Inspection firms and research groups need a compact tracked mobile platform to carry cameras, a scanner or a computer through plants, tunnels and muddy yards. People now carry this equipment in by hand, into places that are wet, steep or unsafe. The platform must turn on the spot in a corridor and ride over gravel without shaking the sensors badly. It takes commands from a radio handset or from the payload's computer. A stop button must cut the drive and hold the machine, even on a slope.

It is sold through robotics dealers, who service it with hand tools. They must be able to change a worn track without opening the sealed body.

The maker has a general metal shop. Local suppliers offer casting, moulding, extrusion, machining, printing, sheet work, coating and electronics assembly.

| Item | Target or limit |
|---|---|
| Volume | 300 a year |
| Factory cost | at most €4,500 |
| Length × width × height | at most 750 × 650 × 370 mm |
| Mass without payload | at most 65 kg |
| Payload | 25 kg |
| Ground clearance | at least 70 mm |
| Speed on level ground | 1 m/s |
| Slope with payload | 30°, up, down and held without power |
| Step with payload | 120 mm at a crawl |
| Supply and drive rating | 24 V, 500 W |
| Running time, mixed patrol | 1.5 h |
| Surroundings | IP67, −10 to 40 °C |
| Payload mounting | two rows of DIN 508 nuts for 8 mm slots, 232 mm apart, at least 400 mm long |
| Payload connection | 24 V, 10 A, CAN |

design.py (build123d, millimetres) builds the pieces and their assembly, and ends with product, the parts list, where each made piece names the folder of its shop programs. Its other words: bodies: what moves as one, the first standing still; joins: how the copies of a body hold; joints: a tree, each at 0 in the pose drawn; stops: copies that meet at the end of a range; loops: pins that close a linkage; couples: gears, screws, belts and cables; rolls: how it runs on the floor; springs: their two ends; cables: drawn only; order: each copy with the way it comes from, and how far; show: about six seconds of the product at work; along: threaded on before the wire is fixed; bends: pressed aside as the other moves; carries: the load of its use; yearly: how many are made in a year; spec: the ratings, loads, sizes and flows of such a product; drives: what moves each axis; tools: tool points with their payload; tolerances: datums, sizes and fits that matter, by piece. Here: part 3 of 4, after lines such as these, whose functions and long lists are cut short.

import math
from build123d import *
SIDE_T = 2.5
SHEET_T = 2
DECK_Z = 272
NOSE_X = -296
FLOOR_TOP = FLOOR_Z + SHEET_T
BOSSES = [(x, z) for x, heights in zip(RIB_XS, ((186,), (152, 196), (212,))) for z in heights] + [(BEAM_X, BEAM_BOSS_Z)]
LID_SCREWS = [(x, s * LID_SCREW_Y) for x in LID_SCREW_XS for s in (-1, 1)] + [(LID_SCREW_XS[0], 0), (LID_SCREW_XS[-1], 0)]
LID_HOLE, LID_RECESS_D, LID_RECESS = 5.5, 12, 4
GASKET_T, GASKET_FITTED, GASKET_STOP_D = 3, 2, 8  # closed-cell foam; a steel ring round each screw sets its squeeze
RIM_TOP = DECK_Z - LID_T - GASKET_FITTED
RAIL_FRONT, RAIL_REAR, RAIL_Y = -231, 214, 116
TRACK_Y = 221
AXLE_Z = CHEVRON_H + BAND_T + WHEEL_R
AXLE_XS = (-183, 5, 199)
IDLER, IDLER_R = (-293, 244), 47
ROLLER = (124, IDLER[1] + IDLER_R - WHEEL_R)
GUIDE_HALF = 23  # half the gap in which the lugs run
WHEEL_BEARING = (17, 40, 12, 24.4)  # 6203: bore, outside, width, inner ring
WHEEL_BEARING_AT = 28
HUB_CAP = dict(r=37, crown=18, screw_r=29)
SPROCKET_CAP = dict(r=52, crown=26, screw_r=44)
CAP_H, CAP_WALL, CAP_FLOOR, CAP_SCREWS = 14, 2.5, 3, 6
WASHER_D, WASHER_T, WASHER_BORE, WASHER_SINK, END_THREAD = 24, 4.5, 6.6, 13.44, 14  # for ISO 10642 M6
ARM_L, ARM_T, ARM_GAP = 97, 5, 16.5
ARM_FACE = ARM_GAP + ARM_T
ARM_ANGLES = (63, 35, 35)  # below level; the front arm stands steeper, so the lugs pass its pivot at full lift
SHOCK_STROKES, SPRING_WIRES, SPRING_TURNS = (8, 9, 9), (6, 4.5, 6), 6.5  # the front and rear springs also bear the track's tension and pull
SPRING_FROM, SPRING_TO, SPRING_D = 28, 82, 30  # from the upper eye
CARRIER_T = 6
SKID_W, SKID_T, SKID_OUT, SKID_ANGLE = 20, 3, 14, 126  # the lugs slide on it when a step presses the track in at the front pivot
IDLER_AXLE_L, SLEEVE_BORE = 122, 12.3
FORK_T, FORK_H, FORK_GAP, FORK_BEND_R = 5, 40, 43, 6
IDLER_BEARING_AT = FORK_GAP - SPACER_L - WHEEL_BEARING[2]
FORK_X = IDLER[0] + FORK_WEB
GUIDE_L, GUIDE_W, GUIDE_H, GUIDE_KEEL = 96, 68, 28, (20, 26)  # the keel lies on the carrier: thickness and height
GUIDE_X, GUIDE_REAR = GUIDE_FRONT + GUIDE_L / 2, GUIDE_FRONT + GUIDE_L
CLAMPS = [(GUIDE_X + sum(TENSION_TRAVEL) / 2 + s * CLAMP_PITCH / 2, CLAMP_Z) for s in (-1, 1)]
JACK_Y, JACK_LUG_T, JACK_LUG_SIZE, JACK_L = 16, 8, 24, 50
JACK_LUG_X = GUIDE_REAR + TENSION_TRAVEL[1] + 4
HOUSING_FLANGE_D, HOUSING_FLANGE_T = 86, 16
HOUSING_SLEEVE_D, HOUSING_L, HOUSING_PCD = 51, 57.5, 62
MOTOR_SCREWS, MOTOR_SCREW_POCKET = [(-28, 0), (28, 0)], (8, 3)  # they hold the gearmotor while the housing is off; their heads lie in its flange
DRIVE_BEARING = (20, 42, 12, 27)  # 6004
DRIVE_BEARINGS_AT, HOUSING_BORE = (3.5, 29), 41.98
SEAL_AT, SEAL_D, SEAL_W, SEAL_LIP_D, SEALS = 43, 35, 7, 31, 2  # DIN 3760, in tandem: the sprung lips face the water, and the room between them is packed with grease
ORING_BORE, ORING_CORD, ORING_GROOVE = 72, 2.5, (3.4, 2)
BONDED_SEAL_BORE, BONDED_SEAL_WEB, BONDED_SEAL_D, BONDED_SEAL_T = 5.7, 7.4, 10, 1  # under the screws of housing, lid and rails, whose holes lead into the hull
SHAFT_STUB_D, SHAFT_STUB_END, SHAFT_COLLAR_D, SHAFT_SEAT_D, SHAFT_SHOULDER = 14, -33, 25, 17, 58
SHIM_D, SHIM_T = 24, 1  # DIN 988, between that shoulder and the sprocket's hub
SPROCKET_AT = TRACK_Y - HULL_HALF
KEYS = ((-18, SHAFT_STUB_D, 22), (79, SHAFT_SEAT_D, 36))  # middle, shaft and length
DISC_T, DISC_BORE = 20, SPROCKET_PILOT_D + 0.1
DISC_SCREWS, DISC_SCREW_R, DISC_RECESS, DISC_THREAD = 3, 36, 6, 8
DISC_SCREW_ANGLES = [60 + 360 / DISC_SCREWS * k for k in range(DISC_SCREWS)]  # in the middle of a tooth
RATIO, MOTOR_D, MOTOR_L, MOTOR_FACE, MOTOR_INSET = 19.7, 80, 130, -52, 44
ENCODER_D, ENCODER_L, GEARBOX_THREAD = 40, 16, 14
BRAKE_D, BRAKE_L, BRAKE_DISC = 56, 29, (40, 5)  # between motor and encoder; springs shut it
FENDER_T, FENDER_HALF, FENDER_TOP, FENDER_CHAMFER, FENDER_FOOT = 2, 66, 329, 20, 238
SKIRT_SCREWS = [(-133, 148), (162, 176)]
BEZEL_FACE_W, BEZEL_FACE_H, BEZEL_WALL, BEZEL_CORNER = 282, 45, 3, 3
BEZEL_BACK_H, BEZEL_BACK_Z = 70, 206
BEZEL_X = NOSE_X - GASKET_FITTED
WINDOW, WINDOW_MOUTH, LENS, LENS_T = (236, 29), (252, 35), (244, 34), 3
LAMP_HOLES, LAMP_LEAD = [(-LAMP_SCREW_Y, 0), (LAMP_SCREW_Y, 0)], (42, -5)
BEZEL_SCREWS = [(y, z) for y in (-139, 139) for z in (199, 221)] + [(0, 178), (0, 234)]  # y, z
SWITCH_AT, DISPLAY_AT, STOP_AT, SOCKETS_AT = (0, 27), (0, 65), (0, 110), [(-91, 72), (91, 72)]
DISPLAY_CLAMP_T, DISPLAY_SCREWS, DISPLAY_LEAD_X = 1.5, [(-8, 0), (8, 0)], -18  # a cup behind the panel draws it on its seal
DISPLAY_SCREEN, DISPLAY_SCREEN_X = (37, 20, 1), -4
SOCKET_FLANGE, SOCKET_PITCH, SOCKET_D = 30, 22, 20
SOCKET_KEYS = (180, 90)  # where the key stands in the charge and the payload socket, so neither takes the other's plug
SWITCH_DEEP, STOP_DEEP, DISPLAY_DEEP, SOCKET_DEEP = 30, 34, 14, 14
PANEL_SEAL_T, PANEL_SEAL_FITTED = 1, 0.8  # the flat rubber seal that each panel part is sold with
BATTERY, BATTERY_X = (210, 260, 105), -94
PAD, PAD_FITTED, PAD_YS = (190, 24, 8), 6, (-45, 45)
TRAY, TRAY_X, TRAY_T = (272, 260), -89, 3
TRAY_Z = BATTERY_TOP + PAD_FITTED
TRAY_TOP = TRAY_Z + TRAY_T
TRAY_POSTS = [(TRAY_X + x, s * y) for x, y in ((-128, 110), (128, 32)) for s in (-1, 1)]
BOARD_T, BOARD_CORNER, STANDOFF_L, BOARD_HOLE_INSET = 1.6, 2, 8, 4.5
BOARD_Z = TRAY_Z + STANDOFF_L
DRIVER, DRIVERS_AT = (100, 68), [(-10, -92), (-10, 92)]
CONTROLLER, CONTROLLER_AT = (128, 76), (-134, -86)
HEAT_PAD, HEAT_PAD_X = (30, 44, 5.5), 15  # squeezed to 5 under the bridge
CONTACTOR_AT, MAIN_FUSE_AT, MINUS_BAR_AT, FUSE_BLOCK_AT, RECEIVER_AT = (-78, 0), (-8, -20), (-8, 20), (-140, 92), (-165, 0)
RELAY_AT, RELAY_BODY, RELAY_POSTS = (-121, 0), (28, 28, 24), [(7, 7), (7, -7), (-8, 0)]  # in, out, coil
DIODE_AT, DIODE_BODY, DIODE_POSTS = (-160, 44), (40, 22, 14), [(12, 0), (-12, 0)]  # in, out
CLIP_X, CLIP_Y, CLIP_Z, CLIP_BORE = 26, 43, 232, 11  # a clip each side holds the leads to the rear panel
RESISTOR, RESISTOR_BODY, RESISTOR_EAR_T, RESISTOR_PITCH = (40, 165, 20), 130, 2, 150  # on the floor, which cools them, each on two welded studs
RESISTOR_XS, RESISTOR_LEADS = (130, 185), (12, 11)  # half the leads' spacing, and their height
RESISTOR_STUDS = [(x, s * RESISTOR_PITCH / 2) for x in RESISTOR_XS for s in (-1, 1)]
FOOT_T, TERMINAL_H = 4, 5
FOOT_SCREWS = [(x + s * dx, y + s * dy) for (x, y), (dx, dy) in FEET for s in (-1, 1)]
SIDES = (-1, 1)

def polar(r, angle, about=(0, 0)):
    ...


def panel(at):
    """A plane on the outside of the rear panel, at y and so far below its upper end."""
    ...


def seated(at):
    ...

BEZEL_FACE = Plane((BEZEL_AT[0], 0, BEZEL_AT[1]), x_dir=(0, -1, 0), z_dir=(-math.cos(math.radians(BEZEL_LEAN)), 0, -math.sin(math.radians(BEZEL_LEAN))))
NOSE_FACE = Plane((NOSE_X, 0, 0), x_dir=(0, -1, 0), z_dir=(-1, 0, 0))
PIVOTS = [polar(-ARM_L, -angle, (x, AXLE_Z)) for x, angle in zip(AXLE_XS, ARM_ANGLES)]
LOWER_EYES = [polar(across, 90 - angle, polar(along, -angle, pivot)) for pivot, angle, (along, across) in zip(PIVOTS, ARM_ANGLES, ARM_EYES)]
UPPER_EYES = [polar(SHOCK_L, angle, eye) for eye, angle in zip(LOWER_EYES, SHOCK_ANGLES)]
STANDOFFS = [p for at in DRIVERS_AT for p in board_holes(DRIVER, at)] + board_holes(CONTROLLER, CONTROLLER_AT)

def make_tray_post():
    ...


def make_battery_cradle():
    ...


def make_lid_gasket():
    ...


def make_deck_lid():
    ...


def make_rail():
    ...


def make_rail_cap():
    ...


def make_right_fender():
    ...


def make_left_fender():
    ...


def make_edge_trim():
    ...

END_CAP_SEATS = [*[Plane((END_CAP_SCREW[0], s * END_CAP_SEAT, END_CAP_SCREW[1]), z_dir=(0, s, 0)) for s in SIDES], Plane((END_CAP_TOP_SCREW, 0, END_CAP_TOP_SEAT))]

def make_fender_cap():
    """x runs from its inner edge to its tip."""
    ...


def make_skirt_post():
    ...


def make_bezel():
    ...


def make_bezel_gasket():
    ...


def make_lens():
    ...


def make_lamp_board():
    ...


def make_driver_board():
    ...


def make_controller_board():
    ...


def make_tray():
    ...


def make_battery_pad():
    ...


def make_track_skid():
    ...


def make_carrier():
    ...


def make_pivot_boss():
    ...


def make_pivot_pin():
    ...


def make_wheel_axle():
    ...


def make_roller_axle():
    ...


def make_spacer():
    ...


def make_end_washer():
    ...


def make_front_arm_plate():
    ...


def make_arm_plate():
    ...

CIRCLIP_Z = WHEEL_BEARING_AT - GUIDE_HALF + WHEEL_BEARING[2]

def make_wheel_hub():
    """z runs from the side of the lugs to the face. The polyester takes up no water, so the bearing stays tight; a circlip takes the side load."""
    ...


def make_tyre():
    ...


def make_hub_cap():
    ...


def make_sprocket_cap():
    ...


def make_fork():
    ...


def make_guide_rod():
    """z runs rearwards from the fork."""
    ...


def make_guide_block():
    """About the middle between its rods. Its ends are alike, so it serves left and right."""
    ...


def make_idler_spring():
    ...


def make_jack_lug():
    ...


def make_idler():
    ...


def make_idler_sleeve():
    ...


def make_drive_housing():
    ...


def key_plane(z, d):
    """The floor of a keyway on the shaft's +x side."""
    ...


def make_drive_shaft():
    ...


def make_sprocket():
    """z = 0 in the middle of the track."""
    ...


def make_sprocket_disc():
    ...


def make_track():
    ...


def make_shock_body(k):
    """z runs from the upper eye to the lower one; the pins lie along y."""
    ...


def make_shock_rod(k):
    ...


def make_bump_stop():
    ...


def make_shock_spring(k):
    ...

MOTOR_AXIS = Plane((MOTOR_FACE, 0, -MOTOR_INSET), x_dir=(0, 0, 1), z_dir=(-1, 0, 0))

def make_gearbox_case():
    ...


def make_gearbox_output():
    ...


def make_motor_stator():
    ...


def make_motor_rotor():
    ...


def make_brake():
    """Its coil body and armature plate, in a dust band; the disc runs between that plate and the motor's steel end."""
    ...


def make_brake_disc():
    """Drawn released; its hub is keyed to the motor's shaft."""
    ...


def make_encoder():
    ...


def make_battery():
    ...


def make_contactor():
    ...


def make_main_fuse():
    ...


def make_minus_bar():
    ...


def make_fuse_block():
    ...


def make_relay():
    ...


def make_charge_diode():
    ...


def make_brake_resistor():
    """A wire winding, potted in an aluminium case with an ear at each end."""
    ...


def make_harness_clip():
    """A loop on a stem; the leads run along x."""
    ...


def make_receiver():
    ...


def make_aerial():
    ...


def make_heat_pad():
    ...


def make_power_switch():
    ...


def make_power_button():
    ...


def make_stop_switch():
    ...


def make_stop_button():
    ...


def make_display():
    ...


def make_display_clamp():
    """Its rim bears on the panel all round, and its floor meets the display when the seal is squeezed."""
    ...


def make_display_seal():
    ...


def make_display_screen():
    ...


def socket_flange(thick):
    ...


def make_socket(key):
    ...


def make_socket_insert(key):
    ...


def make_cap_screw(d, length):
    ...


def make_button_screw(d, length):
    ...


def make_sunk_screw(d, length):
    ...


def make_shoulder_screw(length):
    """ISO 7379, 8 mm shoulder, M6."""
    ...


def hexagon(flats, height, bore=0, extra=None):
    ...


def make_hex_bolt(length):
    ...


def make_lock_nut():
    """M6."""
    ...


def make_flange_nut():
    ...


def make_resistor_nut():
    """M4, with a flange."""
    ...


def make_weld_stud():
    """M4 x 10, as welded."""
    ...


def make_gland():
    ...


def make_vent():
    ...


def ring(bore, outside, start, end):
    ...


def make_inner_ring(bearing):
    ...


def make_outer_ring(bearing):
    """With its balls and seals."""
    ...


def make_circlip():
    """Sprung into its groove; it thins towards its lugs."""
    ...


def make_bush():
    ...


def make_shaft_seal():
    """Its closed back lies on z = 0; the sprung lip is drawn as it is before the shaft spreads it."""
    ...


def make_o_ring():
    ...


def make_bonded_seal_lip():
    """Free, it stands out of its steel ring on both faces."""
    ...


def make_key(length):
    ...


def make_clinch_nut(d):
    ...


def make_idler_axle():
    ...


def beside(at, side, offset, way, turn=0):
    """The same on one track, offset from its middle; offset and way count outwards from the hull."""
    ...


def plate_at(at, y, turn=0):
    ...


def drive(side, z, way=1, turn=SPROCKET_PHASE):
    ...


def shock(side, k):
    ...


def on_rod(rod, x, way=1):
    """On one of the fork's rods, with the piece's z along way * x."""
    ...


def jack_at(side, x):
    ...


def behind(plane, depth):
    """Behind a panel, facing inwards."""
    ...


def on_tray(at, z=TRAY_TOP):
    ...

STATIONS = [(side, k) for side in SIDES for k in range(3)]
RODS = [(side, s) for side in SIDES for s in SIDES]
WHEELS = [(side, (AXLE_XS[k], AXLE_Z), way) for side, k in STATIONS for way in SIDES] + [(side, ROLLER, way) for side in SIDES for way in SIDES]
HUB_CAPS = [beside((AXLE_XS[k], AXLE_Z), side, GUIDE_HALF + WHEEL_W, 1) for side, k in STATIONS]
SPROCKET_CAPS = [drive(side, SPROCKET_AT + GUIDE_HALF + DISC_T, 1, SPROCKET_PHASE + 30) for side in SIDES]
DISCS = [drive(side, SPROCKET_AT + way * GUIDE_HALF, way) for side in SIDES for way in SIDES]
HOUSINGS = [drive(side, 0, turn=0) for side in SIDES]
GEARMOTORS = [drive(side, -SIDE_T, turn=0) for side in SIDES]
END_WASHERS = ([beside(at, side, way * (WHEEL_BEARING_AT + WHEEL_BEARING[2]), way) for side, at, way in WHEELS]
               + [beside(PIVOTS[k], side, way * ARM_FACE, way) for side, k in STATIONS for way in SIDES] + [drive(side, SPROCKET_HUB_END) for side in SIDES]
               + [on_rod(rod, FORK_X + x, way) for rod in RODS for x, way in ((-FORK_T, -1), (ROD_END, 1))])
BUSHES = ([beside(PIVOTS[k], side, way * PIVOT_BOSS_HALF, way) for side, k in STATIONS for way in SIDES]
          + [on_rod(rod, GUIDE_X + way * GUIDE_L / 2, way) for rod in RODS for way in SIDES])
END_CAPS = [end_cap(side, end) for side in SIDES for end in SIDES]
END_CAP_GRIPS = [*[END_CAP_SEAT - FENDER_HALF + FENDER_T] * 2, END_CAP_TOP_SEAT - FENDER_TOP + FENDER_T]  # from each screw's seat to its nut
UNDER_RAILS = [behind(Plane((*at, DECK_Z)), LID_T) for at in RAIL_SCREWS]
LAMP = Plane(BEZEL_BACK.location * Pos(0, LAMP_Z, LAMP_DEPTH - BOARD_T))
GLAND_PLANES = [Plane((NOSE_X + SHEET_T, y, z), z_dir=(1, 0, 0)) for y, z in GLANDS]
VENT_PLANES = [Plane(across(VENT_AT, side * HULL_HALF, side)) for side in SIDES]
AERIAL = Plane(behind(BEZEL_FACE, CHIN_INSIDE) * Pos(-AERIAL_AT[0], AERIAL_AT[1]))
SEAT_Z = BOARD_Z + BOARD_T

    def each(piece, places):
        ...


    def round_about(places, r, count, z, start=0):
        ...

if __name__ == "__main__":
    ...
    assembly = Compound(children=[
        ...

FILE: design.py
        *each(make_battery_cradle(), [Pos(BATTERY_X, 0, FLOOR_TOP)]),  # Battery cradle
        *each(make_tray_post(), [on_tray(at, FLOOR_TOP) for at in TRAY_POSTS]),  # Tray post
        *each(make_lid_gasket(), [Pos(0, 0, RIM_TOP)]),  # Lid gasket
        *each(ring(5.3, GASKET_STOP_D, 0, GASKET_FITTED), [on_tray(at, RIM_TOP) for at in LID_SCREWS]),  # Lid gasket stop
        *each(make_deck_lid(), [Pos(0, 0, DECK_Z)]),  # Deck lid
        *each(make_button_screw(5, 10), [on_tray(at, DECK_Z - LID_RECESS + BONDED_SEAL_T) for at in LID_SCREWS]),  # Lid screw, thread lock
        *each(make_rail(), [Pos(0, side * RAIL_Y, DECK_Z) for side in SIDES]),  # Payload rail
        *each(make_button_screw(5, 12), [place * Pos(0, 0, BONDED_SEAL_T) for place in UNDER_RAILS]),  # Rail screw, thread lock
        *each(make_rail_cap(), [Location((x, side * RAIL_Y, DECK_Z), (0, 0, turn)) for side in SIDES for x, turn in ((RAIL_FRONT, 180), (RAIL_REAR, 0))]),  # Rail cap

        *each(make_drive_housing(), HOUSINGS),  # Drive housing
        *each(make_o_ring(), [drive(side, ORING_GROOVE[1] / 2) for side in SIDES]),  # Housing O-ring
        *each(ring(BONDED_SEAL_WEB, BONDED_SEAL_D, 0, BONDED_SEAL_T), SEALED := round_about(HOUSINGS, HOUSING_PCD / 2, 4, HOUSING_FLANGE_T, 45) + [on_tray(at, DECK_Z - LID_RECESS) for at in LID_SCREWS] + UNDER_RAILS),  # Bonded seal ring
        *each(make_bonded_seal_lip(), SEALED),  # Bonded seal lip
        *each(make_cap_screw(5, 30), round_about(HOUSINGS, HOUSING_PCD / 2, 4, HOUSING_FLANGE_T + BONDED_SEAL_T, 45)),  # Housing screw, thread lock
        *each(make_outer_ring(DRIVE_BEARING), [drive(side, z) for side in SIDES for z in DRIVE_BEARINGS_AT]),  # Drive bearing outer ring
        *each(make_inner_ring(DRIVE_BEARING), [drive(side, z) for side in SIDES for z in DRIVE_BEARINGS_AT]),  # Drive bearing inner ring
        *each(make_shaft_seal(), [drive(side, SEAL_AT + k * SEAL_W) for side in SIDES for k in range(SEALS)]),  # Shaft seal
        *each(make_drive_shaft(), [drive(side, 0) for side in SIDES]),  # Drive shaft
        *each(make_key(KEYS[0][2]), [drive(side, 0) * key_plane(*KEYS[0][:2]).location for side in SIDES]),  # Key
        *each(make_key(KEYS[1][2]), [drive(side, 0) * key_plane(*KEYS[1][:2]).location for side in SIDES]),  # Sprocket key
        *each(ring(SHAFT_SEAT_D + 0.1, SHIM_D, 0, SHIM_T), [drive(side, SHAFT_SHOULDER) for side in SIDES]),  # Shim ring
        *each(make_button_screw(4, 10), [place * Pos(*at) for place in HOUSINGS for at in MOTOR_SCREWS]),  # Motor screw, thread lock
        *each(make_gearbox_case(), GEARMOTORS),  # Gearbox case
        *each(make_gearbox_output(), [drive(side, -SIDE_T) for side in SIDES]),  # Gearbox output
        *each(make_motor_stator(), [place * MOTOR_AXIS.location for place in GEARMOTORS]),  # Motor stator
        *each(make_motor_rotor(), [place * MOTOR_AXIS.location for place in GEARMOTORS]),  # Motor rotor
        *each(make_brake(), [place * MOTOR_AXIS.offset(MOTOR_L).location for place in GEARMOTORS]),  # Motor brake
        *each(make_brake_disc(), [place * MOTOR_AXIS.offset(MOTOR_L).location for place in GEARMOTORS]),  # Brake disc
        *each(make_encoder(), [place * MOTOR_AXIS.offset(MOTOR_L + BRAKE_L).location for place in GEARMOTORS]),  # Encoder
        *each(make_sprocket(), [drive(side, SPROCKET_AT) for side in SIDES]),  # Sprocket
        *each(make_sprocket_disc(), DISCS),  # Sprocket disc
        *each(make_cap_screw(4, 20), round_about(DISCS, DISC_SCREW_R, DISC_SCREWS, DISC_T - DISC_RECESS, DISC_SCREW_ANGLES[0])),  # Disc screw, thread lock
        *each(make_sprocket_cap(), SPROCKET_CAPS),  # Sprocket cap

        *each(make_carrier(), [plate_at((0, 0), side * TRACK_Y) for side in SIDES]),  # Carrier
        *each(make_cap_screw(8, 20), [beside(at, side, CARRIER_T / 2, 1) for side in SIDES for at in BOSSES]),  # Carrier screw, thread lock
        *each(make_pivot_boss(), [beside(PIVOTS[k], side, 0, 1) for side, k in STATIONS]),  # Pivot boss
        *each(make_track_skid(), [plate_at(PIVOTS[0], side * TRACK_Y, SKID_ANGLE) for side in SIDES]),  # Track skid
        *each(make_bush(), BUSHES),  # Pivot bush
        *each(make_pivot_pin(), [beside(PIVOTS[k], side, 0, 1) for side, k in STATIONS]),  # Pivot pin
        *each(make_front_arm_plate(), [plate_at(PIVOTS[0], side * (TRACK_Y + way * (ARM_GAP + ARM_T / 2)), -ARM_ANGLES[0]) for side in SIDES for way in SIDES]),  # Front arm plate
        *each(make_arm_plate(), [plate_at(PIVOTS[k], side * (TRACK_Y + way * (ARM_GAP + ARM_T / 2)), -ARM_ANGLES[k]) for side, k in STATIONS if k for way in SIDES]),  # Arm plate
        *each(make_wheel_axle(), [beside((AXLE_XS[k], AXLE_Z), side, 0, 1) for side, k in STATIONS]),  # Wheel axle
        *each(make_roller_axle(), [beside(ROLLER, side, 0, 1) for side in SIDES]),  # Roller axle
        *each(make_spacer(), [beside(at, side, way * ARM_FACE, way) for side, at, way in WHEELS[:12]] + [beside(IDLER, side, way * FORK_GAP, -way) for side in SIDES for way in SIDES]),  # Spacer
        *each(make_inner_ring(WHEEL_BEARING), BEARINGS := [beside(at, side, way * WHEEL_BEARING_AT, way) for side, at, way in WHEELS] + [beside(IDLER, side, way * IDLER_BEARING_AT, way) for side in SIDES for way in SIDES]),  # Wheel bearing inner ring
        *each(make_outer_ring(WHEEL_BEARING), BEARINGS),  # Wheel bearing outer ring
        *each(make_wheel_hub(), [beside(at, side, way * GUIDE_HALF, way) for side, at, way in WHEELS]),  # Wheel hub
        *each(make_circlip(), [beside(at, side, way * (GUIDE_HALF + CIRCLIP_Z), way) for side, at, way in WHEELS]),  # Circlip
        *each(make_tyre(), [beside(at, side, way * GUIDE_HALF, way) for side, at, way in WHEELS]),  # Tyre
        *each(make_end_washer(), END_WASHERS),  # End washer
        *each(make_sunk_screw(6, 16), [place * Pos(0, 0, WASHER_T) for place in END_WASHERS]),  # End screw, thread lock
        *each(make_hub_cap(), HUB_CAPS),  # Hub cap
        *each(make_cap_screw(3, 10), round_about(HUB_CAPS, HUB_CAP["screw_r"], CAP_SCREWS, CAP_FLOOR) + round_about(SPROCKET_CAPS, SPROCKET_CAP["screw_r"], CAP_SCREWS, CAP_FLOOR)),  # Cap screw
        *each(make_shock_body(0), [shock(side, 0) for side in SIDES]),  # Front shock body
        *each(make_shock_rod(0), [shock(side, 0) for side in SIDES]),  # Front shock rod
        *each(make_shock_spring(0), [shock(side, 0) * Pos(0, 0, SPRING_FROM) for side in SIDES]),  # Front shock spring
        *each(make_bump_stop(), [shock(side, 0) for side in SIDES]),  # Front shock bump stop
        *each(make_shock_body(1), [shock(side, 1) for side in SIDES]),  # Shock body
        *each(make_shock_rod(1), [shock(side, 1) for side in SIDES]),  # Shock rod
        *each(make_shock_spring(1), [shock(side, 1) * Pos(0, 0, SPRING_FROM) for side in SIDES]),  # Shock spring
        *each(make_bump_stop(), [shock(side, 1) for side in SIDES]),  # Shock bump stop
        *each(make_shock_body(2), [shock(side, 2) for side in SIDES]),  # Rear shock body
        *each(make_shock_rod(2), [shock(side, 2) for side in SIDES]),  # Rear shock rod
        *each(make_shock_spring(2), [shock(side, 2) * Pos(0, 0, SPRING_FROM) for side in SIDES]),  # Rear shock spring
        *each(make_bump_stop(), [shock(side, 2) for side in SIDES]),  # Rear shock bump stop
        *each(make_shoulder_screw(16), [beside(UPPER_EYES[k], side, 8, 1) for side, k in STATIONS]),  # Upper shock pin
        *each(make_shoulder_screw(45), [beside(LOWER_EYES[k], side, ARM_FACE, 1) for side, k in STATIONS]),  # Lower shock pin
        *each(make_lock_nut(), [beside(eyes[k], side, end, -1) for eyes, end in ((UPPER_EYES, -8), (LOWER_EYES, ARM_FACE - 45)) for side, k in STATIONS]),  # Shock nut
        *each(ring(8.4, 16, 0, 1.6), [beside(LOWER_EYES[k], side, -ARM_FACE, -1) for side, k in STATIONS] + [beside(at, side, CARRIER_T / 2 + GUIDE_KEEL[0], 1) for side in SIDES for at in CLAMPS]),  # Washer

        *each(make_fork(), [Pos(IDLER[0], side * TRACK_Y, IDLER[1]) for side in SIDES]),  # Idler fork
        *each(make_guide_rod(), [on_rod(rod, FORK_X) for rod in RODS]),  # Guide rod
        *each(make_idler_spring(), [on_rod(rod, FORK_X) for rod in RODS]),  # Idler spring
        *each(make_guide_block(), [Location((GUIDE_X, side * TRACK_Y, IDLER[1]), (0, 0, 90 - 90 * side)) for side in SIDES]),  # Guide block
        *each(make_idler(), [beside(IDLER, side, 0, 1) for side in SIDES]),  # Idler
        *each(make_idler_sleeve(), [beside(IDLER, side, 0, 1) for side in SIDES]),  # Idler sleeve
        *each(make_idler_axle(), [beside(IDLER, side, IDLER_AXLE_L / 2, 1) for side in SIDES]),  # Idler axle
        *each(make_flange_nut(), [beside(IDLER, side, way * (FORK_GAP + FORK_T), way, 30) for side in SIDES for way in SIDES]),  # Flange nut
        *each(make_hex_bolt(40), [beside(at, side, CARRIER_T / 2 + GUIDE_KEEL[0] + 1.6, 1) for side in SIDES for at in CLAMPS]),  # Clamp bolt, thread lock
        *each(hexagon(14, 6.5, 8), [beside(at, side, -CARRIER_T / 2, -1) for side in SIDES for at in CLAMPS]),  # Clamp nut
        *each(make_jack_lug(), [jack_at(side, JACK_LUG_X) for side in SIDES]),  # Jack lug
        *each(make_hex_bolt(JACK_L), [jack_at(side, GUIDE_REAR + JACK_L) for side in SIDES]),  # Jack screw
        *each(hexagon(13, 4, 8), [jack_at(side, JACK_LUG_X + JACK_LUG_T) for side in SIDES]),  # Jam nut
        *each(make_track(), [plate_at((0, 0), side * TRACK_Y) for side in SIDES]),  # Rubber track

        *each(make_left_fender(), [Pos(0, -TRACK_Y, 0)]),  # Left fender
        *each(make_right_fender(), [Pos(0, TRACK_Y, 0)]),  # Right fender
        *each(make_clinch_nut(3), [cap * behind(seat, grip) for cap in END_CAPS for seat, grip in zip(END_CAP_SEATS, END_CAP_GRIPS)]),  # Fender nut
        *each(make_skirt_post(), [beside(at, side, CARRIER_T / 2, 1) for side in SIDES for at in SKIRT_SCREWS]),  # Skirt post
        *each(make_button_screw(4, 10), [beside(at, side, FENDER_HALF, 1) for side in SIDES for at in SKIRT_SCREWS]),  # Skirt screw, thread lock
        *each(make_edge_trim(), [Pos(0, side * (TRACK_Y + FENDER_HALF - FENDER_T / 2), 0) for side in SIDES]),  # Edge trim
        *each(make_fender_cap(), END_CAPS),  # Fender cap
        *each(make_sunk_screw(3, 8), [cap * seat.location for cap in END_CAPS for seat in END_CAP_SEATS]),  # Fender cap screw, nylon patch

        *each(make_bezel(), [Location()]),  # Bezel
        *each(make_bezel_gasket(), [NOSE_FACE.location * Pos(0, BEZEL_BACK_Z)]),  # Bezel gasket
        *each(ring(4.3, GASKET_STOP_D, 0, GASKET_FITTED), [Plane((BEZEL_X, y, z), z_dir=(1, 0, 0)) for y, z in BEZEL_SCREWS]),  # Bezel gasket stop
        *each(make_lens(), [BEZEL_FACE.offset(-BEZEL_WALL - LENS_T)]),  # Lens
        *each(make_lamp_board(), [LAMP]),  # Lamp board
        *each(make_cap_screw(3, 8), [behind(LAMP, 0) * Pos(*at) for at in LAMP_HOLES]),  # Lamp screw
        *each(ring(4, 5, -6, 0), [Plane((BEZEL_X, y, z), z_dir=(1, 0, 0)) for y, z in BEZEL_SCREWS]),  # Bezel insert
        *each(make_button_screw(4, 10), [Plane((NOSE_X + SHEET_T, y, z), z_dir=(1, 0, 0)) for y, z in BEZEL_SCREWS] + [on_tray(at, TRAY_TOP + FOOT_T) for at in FOOT_SCREWS]),  # Inner screw, nylon patch
        *each(make_gland(), GLAND_PLANES),  # Cable gland
        *each(make_vent(), [plane.offset(PANEL_SEAL_FITTED) for plane in VENT_PLANES]),  # Membrane vent
        *each(ring(12, 17, 0, PANEL_SEAL_T), VENT_PLANES),  # Vent seal
        *each(hexagon(15, 3, 12), [behind(plane, SHEET_T) for plane in GLAND_PLANES] + [behind(plane, SIDE_T) for plane in VENT_PLANES]),  # Gland nut

        *each(make_power_switch(), [seated(SWITCH_AT)]),  # Power switch
        *each(ring(19, 22, 0, PANEL_SEAL_T), [panel(SWITCH_AT)]),  # Power switch seal
        *each(make_power_button(), [seated(SWITCH_AT)]),  # Power button
        *each(hexagon(22, 3, 19), [behind(panel(SWITCH_AT), SHEET_T)]),  # Power switch nut
        *each(make_stop_switch(), [seated(STOP_AT)]),  # Emergency stop switch
        *each(ring(16, 20, 0, PANEL_SEAL_T), [panel(STOP_AT)]),  # Emergency stop seal
        *each(make_stop_button(), [seated(STOP_AT)]),  # Emergency stop button
        *each(hexagon(19, 4, 16), [behind(panel(STOP_AT), SHEET_T)]),  # Emergency stop nut
        *each(make_display(), [seated(DISPLAY_AT)]),  # Battery display
        *each(make_display_seal(), [panel(DISPLAY_AT)]),  # Display seal
        *each(make_display_screen(), [seated(DISPLAY_AT) * Pos(DISPLAY_SCREEN_X, 0, 2.5 - DISPLAY_SCREEN[2])]),  # Display screen
        *each(make_display_clamp(), [seated(DISPLAY_AT)]),  # Display clamp
        *each(make_button_screw(3, 6), [behind(seated(DISPLAY_AT), DISPLAY_DEEP + DISPLAY_CLAMP_T) * Pos(*at) for at in DISPLAY_SCREWS]),  # Display screw, nylon patch
        *each(make_socket(SOCKET_KEYS[0]), [seated(SOCKETS_AT[0])]),  # Charge socket
        *each(socket_flange(PANEL_SEAL_T), [panel(SOCKETS_AT[0])]),  # Charge socket seal
        *each(make_socket_insert(SOCKET_KEYS[0]), [seated(SOCKETS_AT[0])]),  # Charge socket insert
        *each(make_socket(SOCKET_KEYS[1]), [seated(SOCKETS_AT[1])]),  # Panel socket
        *each(socket_flange(PANEL_SEAL_T), [panel(SOCKETS_AT[1])]),  # Socket seal
        *each(make_socket_insert(SOCKET_KEYS[1]), [seated(SOCKETS_AT[1])]),  # Socket insert
        *each(make_clinch_nut(3), round_about([behind(panel(at), SHEET_T) for at in SOCKETS_AT], SOCKET_PITCH / math.sqrt(2), 4, 0, 45)),  # Socket nut
        *each(make_button_screw(3, 8), round_about([seated(at).location for at in SOCKETS_AT], SOCKET_PITCH / math.sqrt(2), 4, 3, 45)),  # Socket screw, thread lock

        *each(make_weld_stud(), [on_tray(at, FLOOR_TOP) for at in RESISTOR_STUDS]),  # Weld stud
        *each(make_brake_resistor(), [Pos(x, 0, FLOOR_TOP) for x in RESISTOR_XS]),  # Brake resistor
        *each(make_resistor_nut(), [on_tray(at, FLOOR_TOP + RESISTOR_EAR_T) for at in RESISTOR_STUDS]),  # Resistor nut
        *each(make_battery(), [Pos(BATTERY_X, 0, FLOOR_TOP + SHEET_T)]),  # Battery
        *each(make_battery_pad(), [Pos(BATTERY_X, y, TRAY_Z - PAD[2]) for y in PAD_YS]),  # Battery pad
        *each(make_tray(), [Pos(0, 0, TRAY_Z)]),  # Electronics tray
        *each(make_button_screw(5, 10), [on_tray(at) for at in TRAY_POSTS]),  # Tray screw, thread lock
        *each(make_clinch_nut(4), [behind(Plane((*at, TRAY_TOP)), TRAY_T) for at in FOOT_SCREWS]),  # Tray nut
        *each(ring(3, 4.2, 0, STANDOFF_L), [on_tray(at, TRAY_Z) for at in STANDOFFS]),  # Standoff
        *each(make_heat_pad(), [on_tray((x + HEAT_PAD_X, y)) for x, y in DRIVERS_AT]),  # Thermal pad
        *each(make_driver_board(), [on_tray(at, BOARD_Z) for at in DRIVERS_AT]),  # Motor driver board
        *each(make_controller_board(), [on_tray(CONTROLLER_AT, BOARD_Z)]),  # Controller board
        *each(make_button_screw(3, 6), [on_tray(at, SEAT_Z) for at in STANDOFFS]),  # Board screw, nylon patch
        *each(make_contactor(), [on_tray(CONTACTOR_AT)]),  # Contactor
        *each(make_main_fuse(), [on_tray(MAIN_FUSE_AT)]),  # Main fuse
        *each(make_minus_bar(), [on_tray(MINUS_BAR_AT)]),  # Minus bar
        *each(make_fuse_block(), [on_tray(FUSE_BLOCK_AT)]),  # Fuse block
        *each(make_relay(), [on_tray(RELAY_AT)]),  # Payload relay

        *each(make_charge_diode(), [on_tray(DIODE_AT)]),  # Charge diode
        *each(make_harness_clip(), [on_tray((CLIP_X, side * CLIP_Y)) for side in SIDES]),  # Harness clip
        *each(make_receiver(), [on_tray(RECEIVER_AT)]),  # Radio receiver
        *each(make_aerial(), [AERIAL]),  # Aerial
    ])


# ======== The product

def one(name, i=0):
    return f"{name}-{i + 1}"


def some(name, first, count):
    return [one(name, first + i) for i in range(count)]


def point(at, y):
    return [at[0], y, at[1]]


def made(folder, material, finish, **more):
    return {"folder": folder, "material": material, "finish": finish, **more}


def bought(name, material, finish, grams, **more):
    return {"bought": name, "material": material, "finish": finish, "grams": grams, **more}


def thread(d, pitch, start, end, male=False, at=(0, 0)):
    return {"male": male, "d": d, "pitch": pitch, "from": [*at, start], "to": [*at, end]}


STEEL, TURNING_STEEL, ALUMINIUM, SHEET_ALUMINIUM = "mild steel S235", "steel C45", "aluminium 6061-T6", "aluminium 5052-H32"
FRAME_STEEL = "structural steel S355"
HULL_PAINT, FENDER_PAINT, BLACK_PAINT, PLATED = "#d6d7d9 paint", "#e9e9ea paint", "#222224 paint", "zinc steel"
BLACK, GREY, STAINLESS, BLACK_ANODISED = "#262628 plastic", "#3c3c3e plastic", "stainless steel", "#303032 anodised aluminium"
GEARMOTOR = "gearmotor: brushed DC motor 24 V 250 W with suppression and thermistor, spring-applied brake 1 N m 24 V 9 W, right-angle hollow-shaft gearbox 19.7:1, magnetic encoder 1024 lines"
SHOCKS = {name: f"coil-over shock absorber 100 mm with bump stop, stroke {stroke} mm, {rate} N/mm, preload {preload} N"
          for name, stroke, rate, preload in zip(("Front shock", "Shock", "Rear shock"), SHOCK_STROKES, (210, 55, 210), (1000, 200, 650))}
BEARING_6004 = "deep groove ball bearing 6004-2RS, 20 x 42 x 12, sealed and greased for life"
BEARING_6203 = "deep groove ball bearing 6203-2RS C3, 17 x 40 x 12, sealed and greased for life"  # C3 play, since the seats are tight on the outer ring
BONDED_SEAL = "bonded seal M5, 5.7 x 10 x 1, nitrile"
SWITCH = "panel push button 19 mm, latching, flush, 5 A, lit 24 V, IP67"
STOP = "emergency stop button 16 mm, 29 mm head, twist release, 2 NC, IP67"
METER = "battery display LCD 8 to 63 V, 62 x 34, with gasket and rear clamp, IP67"
VENT = "membrane vent M12 x 1.5, IP68"
CHARGE_SOCKET, SOCKET = (f"circular panel socket 20 mm, 4 pins, key at {key} degrees, square flange with gasket, 25 A, IP67" for key in SOCKET_KEYS)

PIECES = {
    "Bow sheet": made("bow_sheet", STEEL, HULL_PAINT),
    "Stern sheet": made("stern_sheet", STEEL, HULL_PAINT),
    "Hull side": made("hull_side", FRAME_STEEL, HULL_PAINT),
    "Deck rim": made("deck_rim", STEEL, HULL_PAINT),
    "Hull rib": made("hull_rib", STEEL, HULL_PAINT),
    "Floor beam": made("floor_beam", STEEL, HULL_PAINT),
    "Hull boss": made("hull_boss", STEEL, HULL_PAINT),
    "Fender stud": made("fender_stud", STEEL, HULL_PAINT),
    "Battery cradle": made("battery_cradle", STEEL, HULL_PAINT),
    "Tray post": made("tray_post", STEEL, HULL_PAINT),
    "Lid gasket": made("lid_gasket", "foam", "black foam"),
    "Deck lid": made("deck_lid", ALUMINIUM, FENDER_PAINT),
    "Payload rail": made("payload_rail", "aluminium 6063-T6", "anodised aluminium"),
    "Rail cap": made("rail_cap", "rubber EPDM", "#3c3c3e rubber"),
    "Drive housing": made("drive_housing", ALUMINIUM, "#48484a anodised aluminium"),
    "Drive shaft": made("drive_shaft", "stainless steel 420", STAINLESS),
    "Sprocket": made("sprocket", ALUMINIUM, BLACK_ANODISED),
    "Sprocket disc": made("sprocket_disc", "acetal (POM)", BLACK),
    "Sprocket cap": made("sprocket_cap", "ASA", GREY),
    "Carrier": made("carrier", FRAME_STEEL, BLACK_PAINT),
    "Pivot boss": made("pivot_boss", STEEL, BLACK_PAINT),
    "Track skid": made("track_skid", STEEL, BLACK_PAINT),
    "Pivot pin": made("pivot_pin", "stainless steel 303", STAINLESS),
    "Front arm plate": made("front_arm_plate", FRAME_STEEL, BLACK_PAINT),
    "Arm plate": made("arm_plate", FRAME_STEEL, BLACK_PAINT),
    "Wheel axle": made("wheel_axle", TURNING_STEEL, PLATED),
    "Roller axle": made("roller_axle", STEEL, BLACK_PAINT),
    "Spacer": made("spacer", TURNING_STEEL, PLATED),
    "End washer": made("end_washer", "stainless steel 303", STAINLESS),
    "Wheel hub": made("wheel_hub", "PBT-GF30", BLACK),
    "Tyre": made("tyre", "rubber CR", "black rubber"),
    "Hub cap": made("hub_cap", "ASA", GREY),
    "Idler fork": made("idler_fork", FRAME_STEEL, BLACK_PAINT),
    "Guide rod": made("guide_rod", "stainless steel 303", STAINLESS),
    "Guide block": made("guide_block", ALUMINIUM, BLACK_ANODISED),
    "Idler spring": made("idler_spring", "spring steel", "#2c2c2e zinc flake"),
    "Jack lug": made("jack_lug", STEEL, BLACK_PAINT, threads=[thread(8, 1.25, 0, JACK_LUG_T)]),
    "Idler": made("idler", ALUMINIUM, BLACK_ANODISED),
    "Idler sleeve": made("idler_sleeve", TURNING_STEEL, PLATED),
    "Left fender": made("left_fender", SHEET_ALUMINIUM, FENDER_PAINT),
    "Right fender": made("right_fender", SHEET_ALUMINIUM, FENDER_PAINT),
    "Skirt post": made("skirt_post", STEEL, BLACK_PAINT),
    "Fender cap": made("fender_cap", "ASA", GREY),
    "Bezel": made("bezel", "ASA", GREY),
    "Bezel gasket": made("bezel_gasket", "foam", "black foam"),
    "Lens": made("lens", "acrylic", "#ffffff plastic"),
    "Lamp board": made("lamp_board", "FR4", "white plastic"),
    "Battery pad": made("battery_pad", "foam", "black foam"),
    "Electronics tray": made("electronics_tray", SHEET_ALUMINIUM, "aluminium"),
    "Motor driver board": made("motor_driver_board", "FR4", "green plastic"),
    "Controller board": made("controller_board", "FR4", "green plastic"),

    "Rubber track": bought("rubber track 100 x 40 x 40 links, aramid cords, chevron tread", "rubber", "#242426 rubber", 2300),
    "Gearbox case": bought(GEARMOTOR, "aluminium", "aluminium", 620, threads=[thread(5, 0.8, 0, -GEARBOX_THREAD, at=polar(HOUSING_PCD / 2, 45 + 90 * k)) for k in range(4)]
                           + [thread(4, 0.7, 0, -GEARBOX_THREAD, at=at) for at in MOTOR_SCREWS]),
    "Gearbox output": bought(GEARMOTOR, "steel", "steel", 380),
    "Motor stator": bought(GEARMOTOR, "steel", BLACK_PAINT, 1500),
    "Motor rotor": bought(GEARMOTOR, "steel", "copper", 1100),
    "Motor brake": bought(GEARMOTOR, "steel", PLATED, 305),
    "Brake disc": bought(GEARMOTOR, "aluminium", "black linings", 25),
    "Encoder": bought(GEARMOTOR, "pa6", BLACK, 30),
    **{f"{name} body": bought(unit, "aluminium", "aluminium", 45) for name, unit in SHOCKS.items()},
    **{f"{name} rod": bought(unit, "steel", "chrome", 55) for name, unit in SHOCKS.items()},
    **{f"{name} spring": bought(unit, "spring steel", "#b0241e paint", grams) for (name, unit), grams in zip(SHOCKS.items(), (107, 64, 107))},
    **{f"{name} bump stop": bought(unit, "TPU", "black rubber", 0.3) for name, unit in SHOCKS.items()},
    "Edge trim": bought("clip-on edge trim 8 x 6 for 2 mm sheet, cut to length", "rubber EPDM", "#c8363c rubber", 45, flexible=True),
    "Battery": bought("LiFePO4 battery pack 24 V 30 Ah with BMS protection and thermistor", "abs", "#2a4d8f plastic", 7000),
    "Contactor": bought("DC contactor 24 V coil 2 W, 80 A", "pa6", BLACK, 130),
    "Main fuse": bought("MIDI fuse 50 A in its holder", "pa6", "#8a1c18 plastic", 45),
    "Minus bar": bought("bus bar 4 studs, 100 A", "pa6", BLACK, 50),
    "Fuse block": bought("blade fuse block with minus bus: charge 15 A, payload 15 A, logic 3 A", "pa6", GREY, 90),
    "Payload relay": bought("DC relay 24 V coil 1.8 W with suppression diode, 30 A, flange mount", "pa6", BLACK, 40),
    "Charge diode": bought("ideal diode module 60 V 20 A, flange mount", "pa6", BLACK, 30),
    "Brake resistor": bought("aluminium-clad braking resistor 2.7 ohm 100 W, 165 x 40 x 20, with silicone leads", "aluminium", "aluminium", 230),
    "Weld stud": bought("weld stud M4 x 10, ISO 13918 PT, steel 4.8, copper plated", STEEL, "copper plated steel", 0.88, threads=[thread(4, 0.7, 2, 10, True)]),
    "Resistor nut": bought("serrated flange nut M4, class 8, zinc plated", "steel, class 8", PLATED, 1.2, threads=[thread(4, 0.7, 0, 4.6)]),
    "Harness clip": bought("self-adhesive stand-off cable clip, twist lock, for a bundle of 11", "pa6", "#e8e6dc plastic", 1.5),
    "Radio receiver": bought("radio receiver 2.4 GHz, S.BUS, 5 V, aerial on a lead", "abs", BLACK, 15),
    "Aerial": bought("self-adhesive aerial 2.4 GHz", "pet", BLACK, 1),
    "Thermal pad": bought("soft thermal pad 30 x 44 x 5.5, 3 W/mK", "silicone", "#7f9fc0 rubber", 18),
    "Power switch": bought(SWITCH, "stainless steel 304", STAINLESS, 22, threads=[thread(19, 1, 0, -16, True)]),
    "Power button": bought(SWITCH, "stainless steel 304", STAINLESS, 4),
    "Power switch nut": bought(SWITCH, "brass", "nickel", 4, threads=[thread(19, 1, 0, 3)]),
    "Emergency stop switch": bought(STOP, "pa6", BLACK, 10, threads=[thread(16, 1, -0.5, -9.5, True)]),
    "Emergency stop button": bought(STOP, "pa6", "#e83c0c plastic", 6),
    "Emergency stop nut": bought(STOP, "pa6", GREY, 2, threads=[thread(16, 1, 0, 4)]),
    "Battery display": bought(METER, "abs", GREY, 20, threads=[thread(3, 0.5, -DISPLAY_DEEP, 7 - DISPLAY_DEEP, at=at) for at in DISPLAY_SCREWS]),
    "Display clamp": bought(METER, "zinc", "zinc", 50),
    "Display screen": bought(METER, "glass", "#6f8c28 plastic", 2),
    "Charge socket": bought(CHARGE_SOCKET, "zinc", "chrome", 38),
    "Charge socket insert": bought(CHARGE_SOCKET, "pa6", BLACK, 8),
    "Panel socket": bought(SOCKET, "zinc", "chrome", 38),
    "Socket insert": bought(SOCKET, "pa6", BLACK, 8),
    **{name: bought(unit, "rubber", "black rubber", grams) for name, unit, grams in (
        ("Power switch seal", SWITCH, 0.1), ("Emergency stop seal", STOP, 0.1), ("Display seal", METER, 0.6), ("Socket seal", SOCKET, 0.6),
        ("Charge socket seal", CHARGE_SOCKET, 0.6), ("Vent seal", VENT, 0.1))},
    "Cable gland": {"bought": "GLAND M12"},
    "Membrane vent": bought(VENT, "pa6", BLACK, 3, threads=[thread(12, 1.5, 0, -10, True)]),
    "Gland nut": bought("gland lock nut M12 x 1.5", "brass", "nickel", 2, threads=[thread(12, 1.5, 0, 3)]),
    "Drive bearing outer ring": bought(BEARING_6004, "bearing steel 100Cr6", "steel", 50),
    "Drive bearing inner ring": bought(BEARING_6004, "bearing steel 100Cr6", "steel", 19),
    "Wheel bearing outer ring": bought(BEARING_6203, "bearing steel 100Cr6", "steel", 48),
    "Wheel bearing inner ring": bought(BEARING_6203, "bearing steel 100Cr6", "steel", 17),
    "Pivot bush": bought("flanged composite bush 14 x 16 x 12, flange 22", "mild steel strip with sintered bronze and PTFE lining", "tin-plated steel", 5.6),
    "Circlip": bought("bore circlip DIN 472 40 x 1.75, groove 42.5 x 1.85", "stainless spring steel 301", STAINLESS, 5, flexible=True),
    "Shaft seal": bought("rotary shaft seal 20 x 35 x 7, type A, nbr, stainless spring", "rubber", "black rubber", 10),
    "Bonded seal ring": bought(BONDED_SEAL, "zinc steel", "#2c2c2e zinc flake", 0.28),
    "Bonded seal lip": bought(BONDED_SEAL, "rubber", "black rubber", 0.02),
    "Lid gasket stop": bought("spacer ring 5.3 x 8 x 2", "stainless steel 304", STAINLESS, 0.4),
    "Bezel gasket stop": bought("spacer ring 4.3 x 8 x 2", "stainless steel 304", STAINLESS, 0.6),
    "Housing O-ring": {"bought": f"ORING {ORING_BORE}x{ORING_CORD}"},
    "Key": bought("parallel key 5 x 5 x 22, DIN 6885 A", "steel C45", "steel", 4),
    "Sprocket key": bought("parallel key 5 x 5 x 36, DIN 6885 A", "steel C45", "steel", 7),
    "Shim ring": bought("shim ring 17 x 24 x 1, stainless, DIN 988", "stainless spring steel 301", STAINLESS, 1.8),
    "Clamp nut": bought("hexagon weld nut M8, DIN 929", STEEL, BLACK_PAINT, 6, threads=[thread(8, 1.25, 0, 6.5)]),
    "Idler axle": {"bought": f"ROD M12x{IDLER_AXLE_L}", "finish": PLATED},
    "Flange nut": bought("serrated flange nut M12, class 8, zinc plated, DIN 6923", "steel, class 8", PLATED, 22.3, threads=[thread(12, 1.75, 0, 12)]),
    "Upper shock pin": bought("shoulder screw 8 x 16, M6, ISO 7379", "steel", PLATED, 13, threads=[thread(6, 1, -16, -27, True)]),
    "Lower shock pin": bought("shoulder screw 8 x 45, M6, ISO 7379", "steel", PLATED, 25, threads=[thread(6, 1, -45, -56, True)]),
    "Cap screw": bought("socket head thread-forming screw for plastics 3 x 10", "steel", "blackened steel", 0.9, threads=[thread(3, -1.1, 0, -10, True)]),
    "Socket screw, thread lock": bought("sealing button head screw M3 x 8, O-ring under the head", "steel", "#2c2c2e zinc flake", 0.6, threads=[thread(3, 0.5, 0, -8, True)]),
    "Lamp screw": bought("socket head thread-forming screw for plastics 3 x 8", "steel", "blackened steel", 0.8, threads=[thread(3, -1.1, 0, -8, True)]),
    **{name: {"bought": size, "finish": "#2c2c2e zinc flake"} for name, size in {
        "Lid screw, thread lock": "ISO7380 M5x10", "Fender cap screw, nylon patch": "ISO10642 M3x8"}.items()},
    **{name: {"bought": size, "finish": STAINLESS} for name, size in {
        "Rail screw, thread lock": "ISO7380 M5x12", "End screw, thread lock": "ISO10642 M6x16", "Skirt screw, thread lock": "ISO7380 M4x10"}.items()},
    **{name: {"bought": size, "finish": PLATED} for name, size in {
        "Tray screw, thread lock": "ISO7380 M5x10", "Housing screw, thread lock": "ISO4762 M5x30", "Disc screw, thread lock": "ISO4762 M4x20",
        "Carrier screw, thread lock": "ISO4762 M8x20", "Inner screw, nylon patch": "ISO7380 M4x10", "Board screw, nylon patch": "ISO7380 M3x6",
        "Clamp bolt, thread lock": "ISO4017 M8x40", "Jack screw": f"ISO4017 M8x{JACK_L}", "Shock nut": "ISO7040 M6", "Jam nut": "ISO4035 M8",
        "Motor screw, thread lock": "ISO7380 M4x10", "Display screw, nylon patch": "ISO7380 M3x6", "Washer": "ISO7089 M8"}.items()},
    **{name: {"bought": size} for name, size in {"Fender nut": "CLINCH M3", "Socket nut": "CLINCH M3", "Tray nut": "CLINCH M4", "Standoff": f"STANDOFF M3x{STANDOFF_L}", "Bezel insert": "INSERT M4x6"}.items()},
}

END_SCREW, DISC_SCREW, INNER_RING, OUTER_RING = "End screw, thread lock", "Disc screw, thread lock", "Wheel bearing inner ring", "Wheel bearing outer ring"
INNER_SCREW = "Inner screw, nylon patch"
SIDE_NAMES, STATION_NAMES = ("left", "right"), ("front", "middle", "rear")
FORWARD = [0, -1, 0]  # a wheel that turns about it rolls forwards; an arm rises
AHEAD, REARWARD, JACK_PITCH = [-1, 0, 0], [1, 0, 0], 1.25
bodies, joins, joints, stops, loops, couples, springs, bends, drives = {"hull": []}, [], [], [], [], [], [], [], []


def hinge(name, on, at, axis=FORWARD, **more):
    joints.append({"name": name, "type": "hinge", "on": on, "moves": name, "at": at, "axis": axis, **more})


def put(copies, way, travel, **more):
    return {"put": [copies] if isinstance(copies, str) else copies, "from": list(way), "travel": travel, **more}


def led(copies, *moves):
    """A way in of several straight moves, from the piece's place outward."""
    return {"put": [copies] if isinstance(copies, str) else copies, "path": [list(move) for move in moves]}


def group(name, *steps):
    return {"group": name, "steps": list(steps)}


def first(*copies):
    return {"put": list(copies)}


def ends(i, count=1):
    return some("End washer", i, count), some(END_SCREW, i, count)


def bonded_seals(i, count, way, travel):
    return [put([one("Bonded seal ring", k), one("Bonded seal lip", k)], way, travel) for k in range(i, i + count)]


def arm_plates(i):
    n, k = divmod(i, 3)
    return some("Front arm plate", 2 * n, 2) if k == 0 else some("Arm plate", 4 * n + 2 * k - 2, 2)


def shock_parts(i):
    n, k = divmod(i, 3)
    return [one(f"{list(SHOCKS)[k]} {part}", n) for part in ("body", "rod", "spring", "bump stop")]


def wheel_steps(w, on, name):
    """One wheel: its body and joint, and the steps that build it and fix it to its axle. The circlip is sprung into its groove with pliers."""
    side, at, way = WHEELS[w]
    out, n = (0, side * way, 0), side > 0
    hub, tyre, outer, inner, circlip = (one(piece, w) for piece in ("Wheel hub", "Tyre", OUTER_RING, INNER_RING, "Circlip"))
    bodies[name] = [hub, tyre, outer, circlip]
    joins.extend([[tyre, hub, "glue"], [outer, hub, "press"], [circlip, hub, "snap"]])
    hinge(name, on, point(at, side * (TRACK_Y + way * (WHEEL_BEARING_AT + WHEEL_BEARING[2] / 2))))
    couples.append({"follows": name, "drive": f"{SIDE_NAMES[n]} sprocket", "between": [tyre, one("Sprocket disc", 2 * n + (way > 0))], "belt": one("Rubber track", n)})
    washer, screw = ends(w)
    return [group(name, first(hub), put(tyre, (0, -out[1], 0), 25), put([outer, inner], out, 20), put(circlip, out, 10)), put("@" + name, out, 30), put(washer, out, 10), put(screw, out, 20)]


# The hull is a weldment: TIG seams all round, so that it is watertight.
SHELL = [one("Bow sheet"), one("Stern sheet"), one("Deck rim")]
ON_FLOOR = [one("Battery cradle"), one("Floor beam"), *some("Tray post", 0, 4)]
joins += [[SHELL[0], SHELL[1], "weld"], [SHELL[2], SHELL[0], "weld"], [SHELL[2], SHELL[1], "weld"]] + [[piece, SHELL[0], "weld"] for piece in ON_FLOOR]
order = [first(SHELL[0]), put(ON_FLOOR, (0, 0, 1), 200), put(SHELL[2], (1, 0, 0), 30), put(SHELL[1], (1, 0, 0), 60)]
fitting = []
